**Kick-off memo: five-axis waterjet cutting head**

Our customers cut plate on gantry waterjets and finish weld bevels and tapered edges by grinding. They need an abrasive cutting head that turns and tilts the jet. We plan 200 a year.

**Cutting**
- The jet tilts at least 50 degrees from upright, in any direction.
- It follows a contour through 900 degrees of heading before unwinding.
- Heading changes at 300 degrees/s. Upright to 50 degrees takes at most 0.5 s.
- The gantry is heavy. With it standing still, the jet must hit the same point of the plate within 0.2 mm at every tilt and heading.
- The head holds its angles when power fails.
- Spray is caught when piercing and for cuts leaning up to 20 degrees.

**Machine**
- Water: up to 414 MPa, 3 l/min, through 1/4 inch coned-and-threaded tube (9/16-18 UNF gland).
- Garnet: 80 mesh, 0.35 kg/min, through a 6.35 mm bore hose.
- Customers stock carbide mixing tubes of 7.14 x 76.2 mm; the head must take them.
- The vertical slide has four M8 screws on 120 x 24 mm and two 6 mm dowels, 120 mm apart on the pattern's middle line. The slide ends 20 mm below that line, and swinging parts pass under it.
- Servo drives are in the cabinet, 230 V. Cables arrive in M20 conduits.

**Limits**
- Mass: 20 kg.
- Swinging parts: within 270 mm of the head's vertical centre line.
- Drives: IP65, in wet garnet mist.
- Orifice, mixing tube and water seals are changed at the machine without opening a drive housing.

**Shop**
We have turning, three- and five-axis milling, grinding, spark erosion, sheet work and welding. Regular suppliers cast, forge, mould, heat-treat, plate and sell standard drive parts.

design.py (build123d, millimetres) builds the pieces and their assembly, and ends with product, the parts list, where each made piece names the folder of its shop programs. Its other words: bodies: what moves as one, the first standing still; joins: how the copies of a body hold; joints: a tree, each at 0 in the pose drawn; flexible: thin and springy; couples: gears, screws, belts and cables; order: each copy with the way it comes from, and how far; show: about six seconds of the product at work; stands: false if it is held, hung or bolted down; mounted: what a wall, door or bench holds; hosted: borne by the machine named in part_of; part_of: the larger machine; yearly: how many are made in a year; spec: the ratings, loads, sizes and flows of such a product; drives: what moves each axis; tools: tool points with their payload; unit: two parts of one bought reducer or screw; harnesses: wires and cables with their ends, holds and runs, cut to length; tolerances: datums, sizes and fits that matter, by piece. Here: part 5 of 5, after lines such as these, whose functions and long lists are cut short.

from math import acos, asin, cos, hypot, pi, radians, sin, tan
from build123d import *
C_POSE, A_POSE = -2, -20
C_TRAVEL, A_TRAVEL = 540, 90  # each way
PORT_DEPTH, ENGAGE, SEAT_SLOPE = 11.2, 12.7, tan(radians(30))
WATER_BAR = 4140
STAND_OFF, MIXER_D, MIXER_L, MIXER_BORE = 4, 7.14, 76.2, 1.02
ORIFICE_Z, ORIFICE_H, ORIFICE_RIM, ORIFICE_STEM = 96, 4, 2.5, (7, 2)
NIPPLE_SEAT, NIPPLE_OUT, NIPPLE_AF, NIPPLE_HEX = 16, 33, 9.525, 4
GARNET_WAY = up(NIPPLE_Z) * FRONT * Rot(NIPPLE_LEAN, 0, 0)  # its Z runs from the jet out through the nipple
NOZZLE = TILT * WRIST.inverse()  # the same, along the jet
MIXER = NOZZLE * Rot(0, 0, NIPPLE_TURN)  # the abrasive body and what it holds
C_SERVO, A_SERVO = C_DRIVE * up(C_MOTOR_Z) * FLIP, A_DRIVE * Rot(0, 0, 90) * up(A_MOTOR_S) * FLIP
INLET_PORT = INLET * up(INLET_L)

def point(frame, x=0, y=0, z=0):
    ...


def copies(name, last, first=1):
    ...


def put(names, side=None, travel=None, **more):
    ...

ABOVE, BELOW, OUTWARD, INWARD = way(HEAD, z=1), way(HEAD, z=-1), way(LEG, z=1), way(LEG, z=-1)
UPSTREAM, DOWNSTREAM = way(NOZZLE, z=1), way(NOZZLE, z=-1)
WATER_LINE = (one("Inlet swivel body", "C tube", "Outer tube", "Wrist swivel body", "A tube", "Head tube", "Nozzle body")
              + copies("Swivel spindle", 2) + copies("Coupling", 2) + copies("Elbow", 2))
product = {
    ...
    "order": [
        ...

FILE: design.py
        put("Cable tie-1", in_place="tied"),
    ],
    "show": [
        {"move": {"a axis": -A_POSE}, "seconds": 0.5},
        {"move": {"a axis": A_TRAVEL - A_POSE}, "seconds": 1},
        {"move": {"c axis": 180}, "seconds": 1.8},
        {"move": {"a axis": -A_TRAVEL - A_POSE}, "seconds": 1.4},
        {"move": {"c axis": 0, "a axis": 0}, "seconds": 1.8},
    ],
    "spec": {
        "grams": 17000,
        "size": [324, 695, 174],
        "volts": 230,
        "watts": 500,
        "ip": 65,  # the drives work in spray
        "mates": [["C case-1", "M8"], ["Inlet swivel body-1", "9/16-18 UNF"], *[[copy, "M20x1.5"] for copy in copies("Conduit end fitting", 2)],
                  ["C motor plate-1", "servo 60 input", point(C_SERVO), ABOVE], ["A motor plate-1", "servo 40 input", point(A_SERVO), OUTWARD]],
        "work": [{"drive": "c motor", "by": "motor", "out": "c axis", "travel": 2 * C_TRAVEL, "newtons": 25000, "rated": 1270},
                 {"drive": "a motor", "by": "motor", "out": "a axis", "travel": 2 * A_TRAVEL, "newtons": 7800, "rated": 320}],
        "loads": [{"on": "Mixing tube-1", "newtons": 45, "way": UPSTREAM, "at": point(NOZZLE, z=STAND_OFF)},
                  *[{"in": copy, "bar": WATER_BAR} for copy in WATER_LINE]],
        "flows": [{"of": "water", "bar": WATER_BAR, "in": point(INLET_PORT, z=-ENGAGE - 3), "out": point(NOZZLE, z=ORIFICE_Z + ORIFICE_H + 2), "bore": 2},
                  {"of": "air and garnet", "bar": 0, "in": point(MIXER * GARNET_WAY, z=NIPPLE_OUT - 1), "out": point(NOZZLE, z=STAND_OFF + 1), "bore": 1}],
    },
}
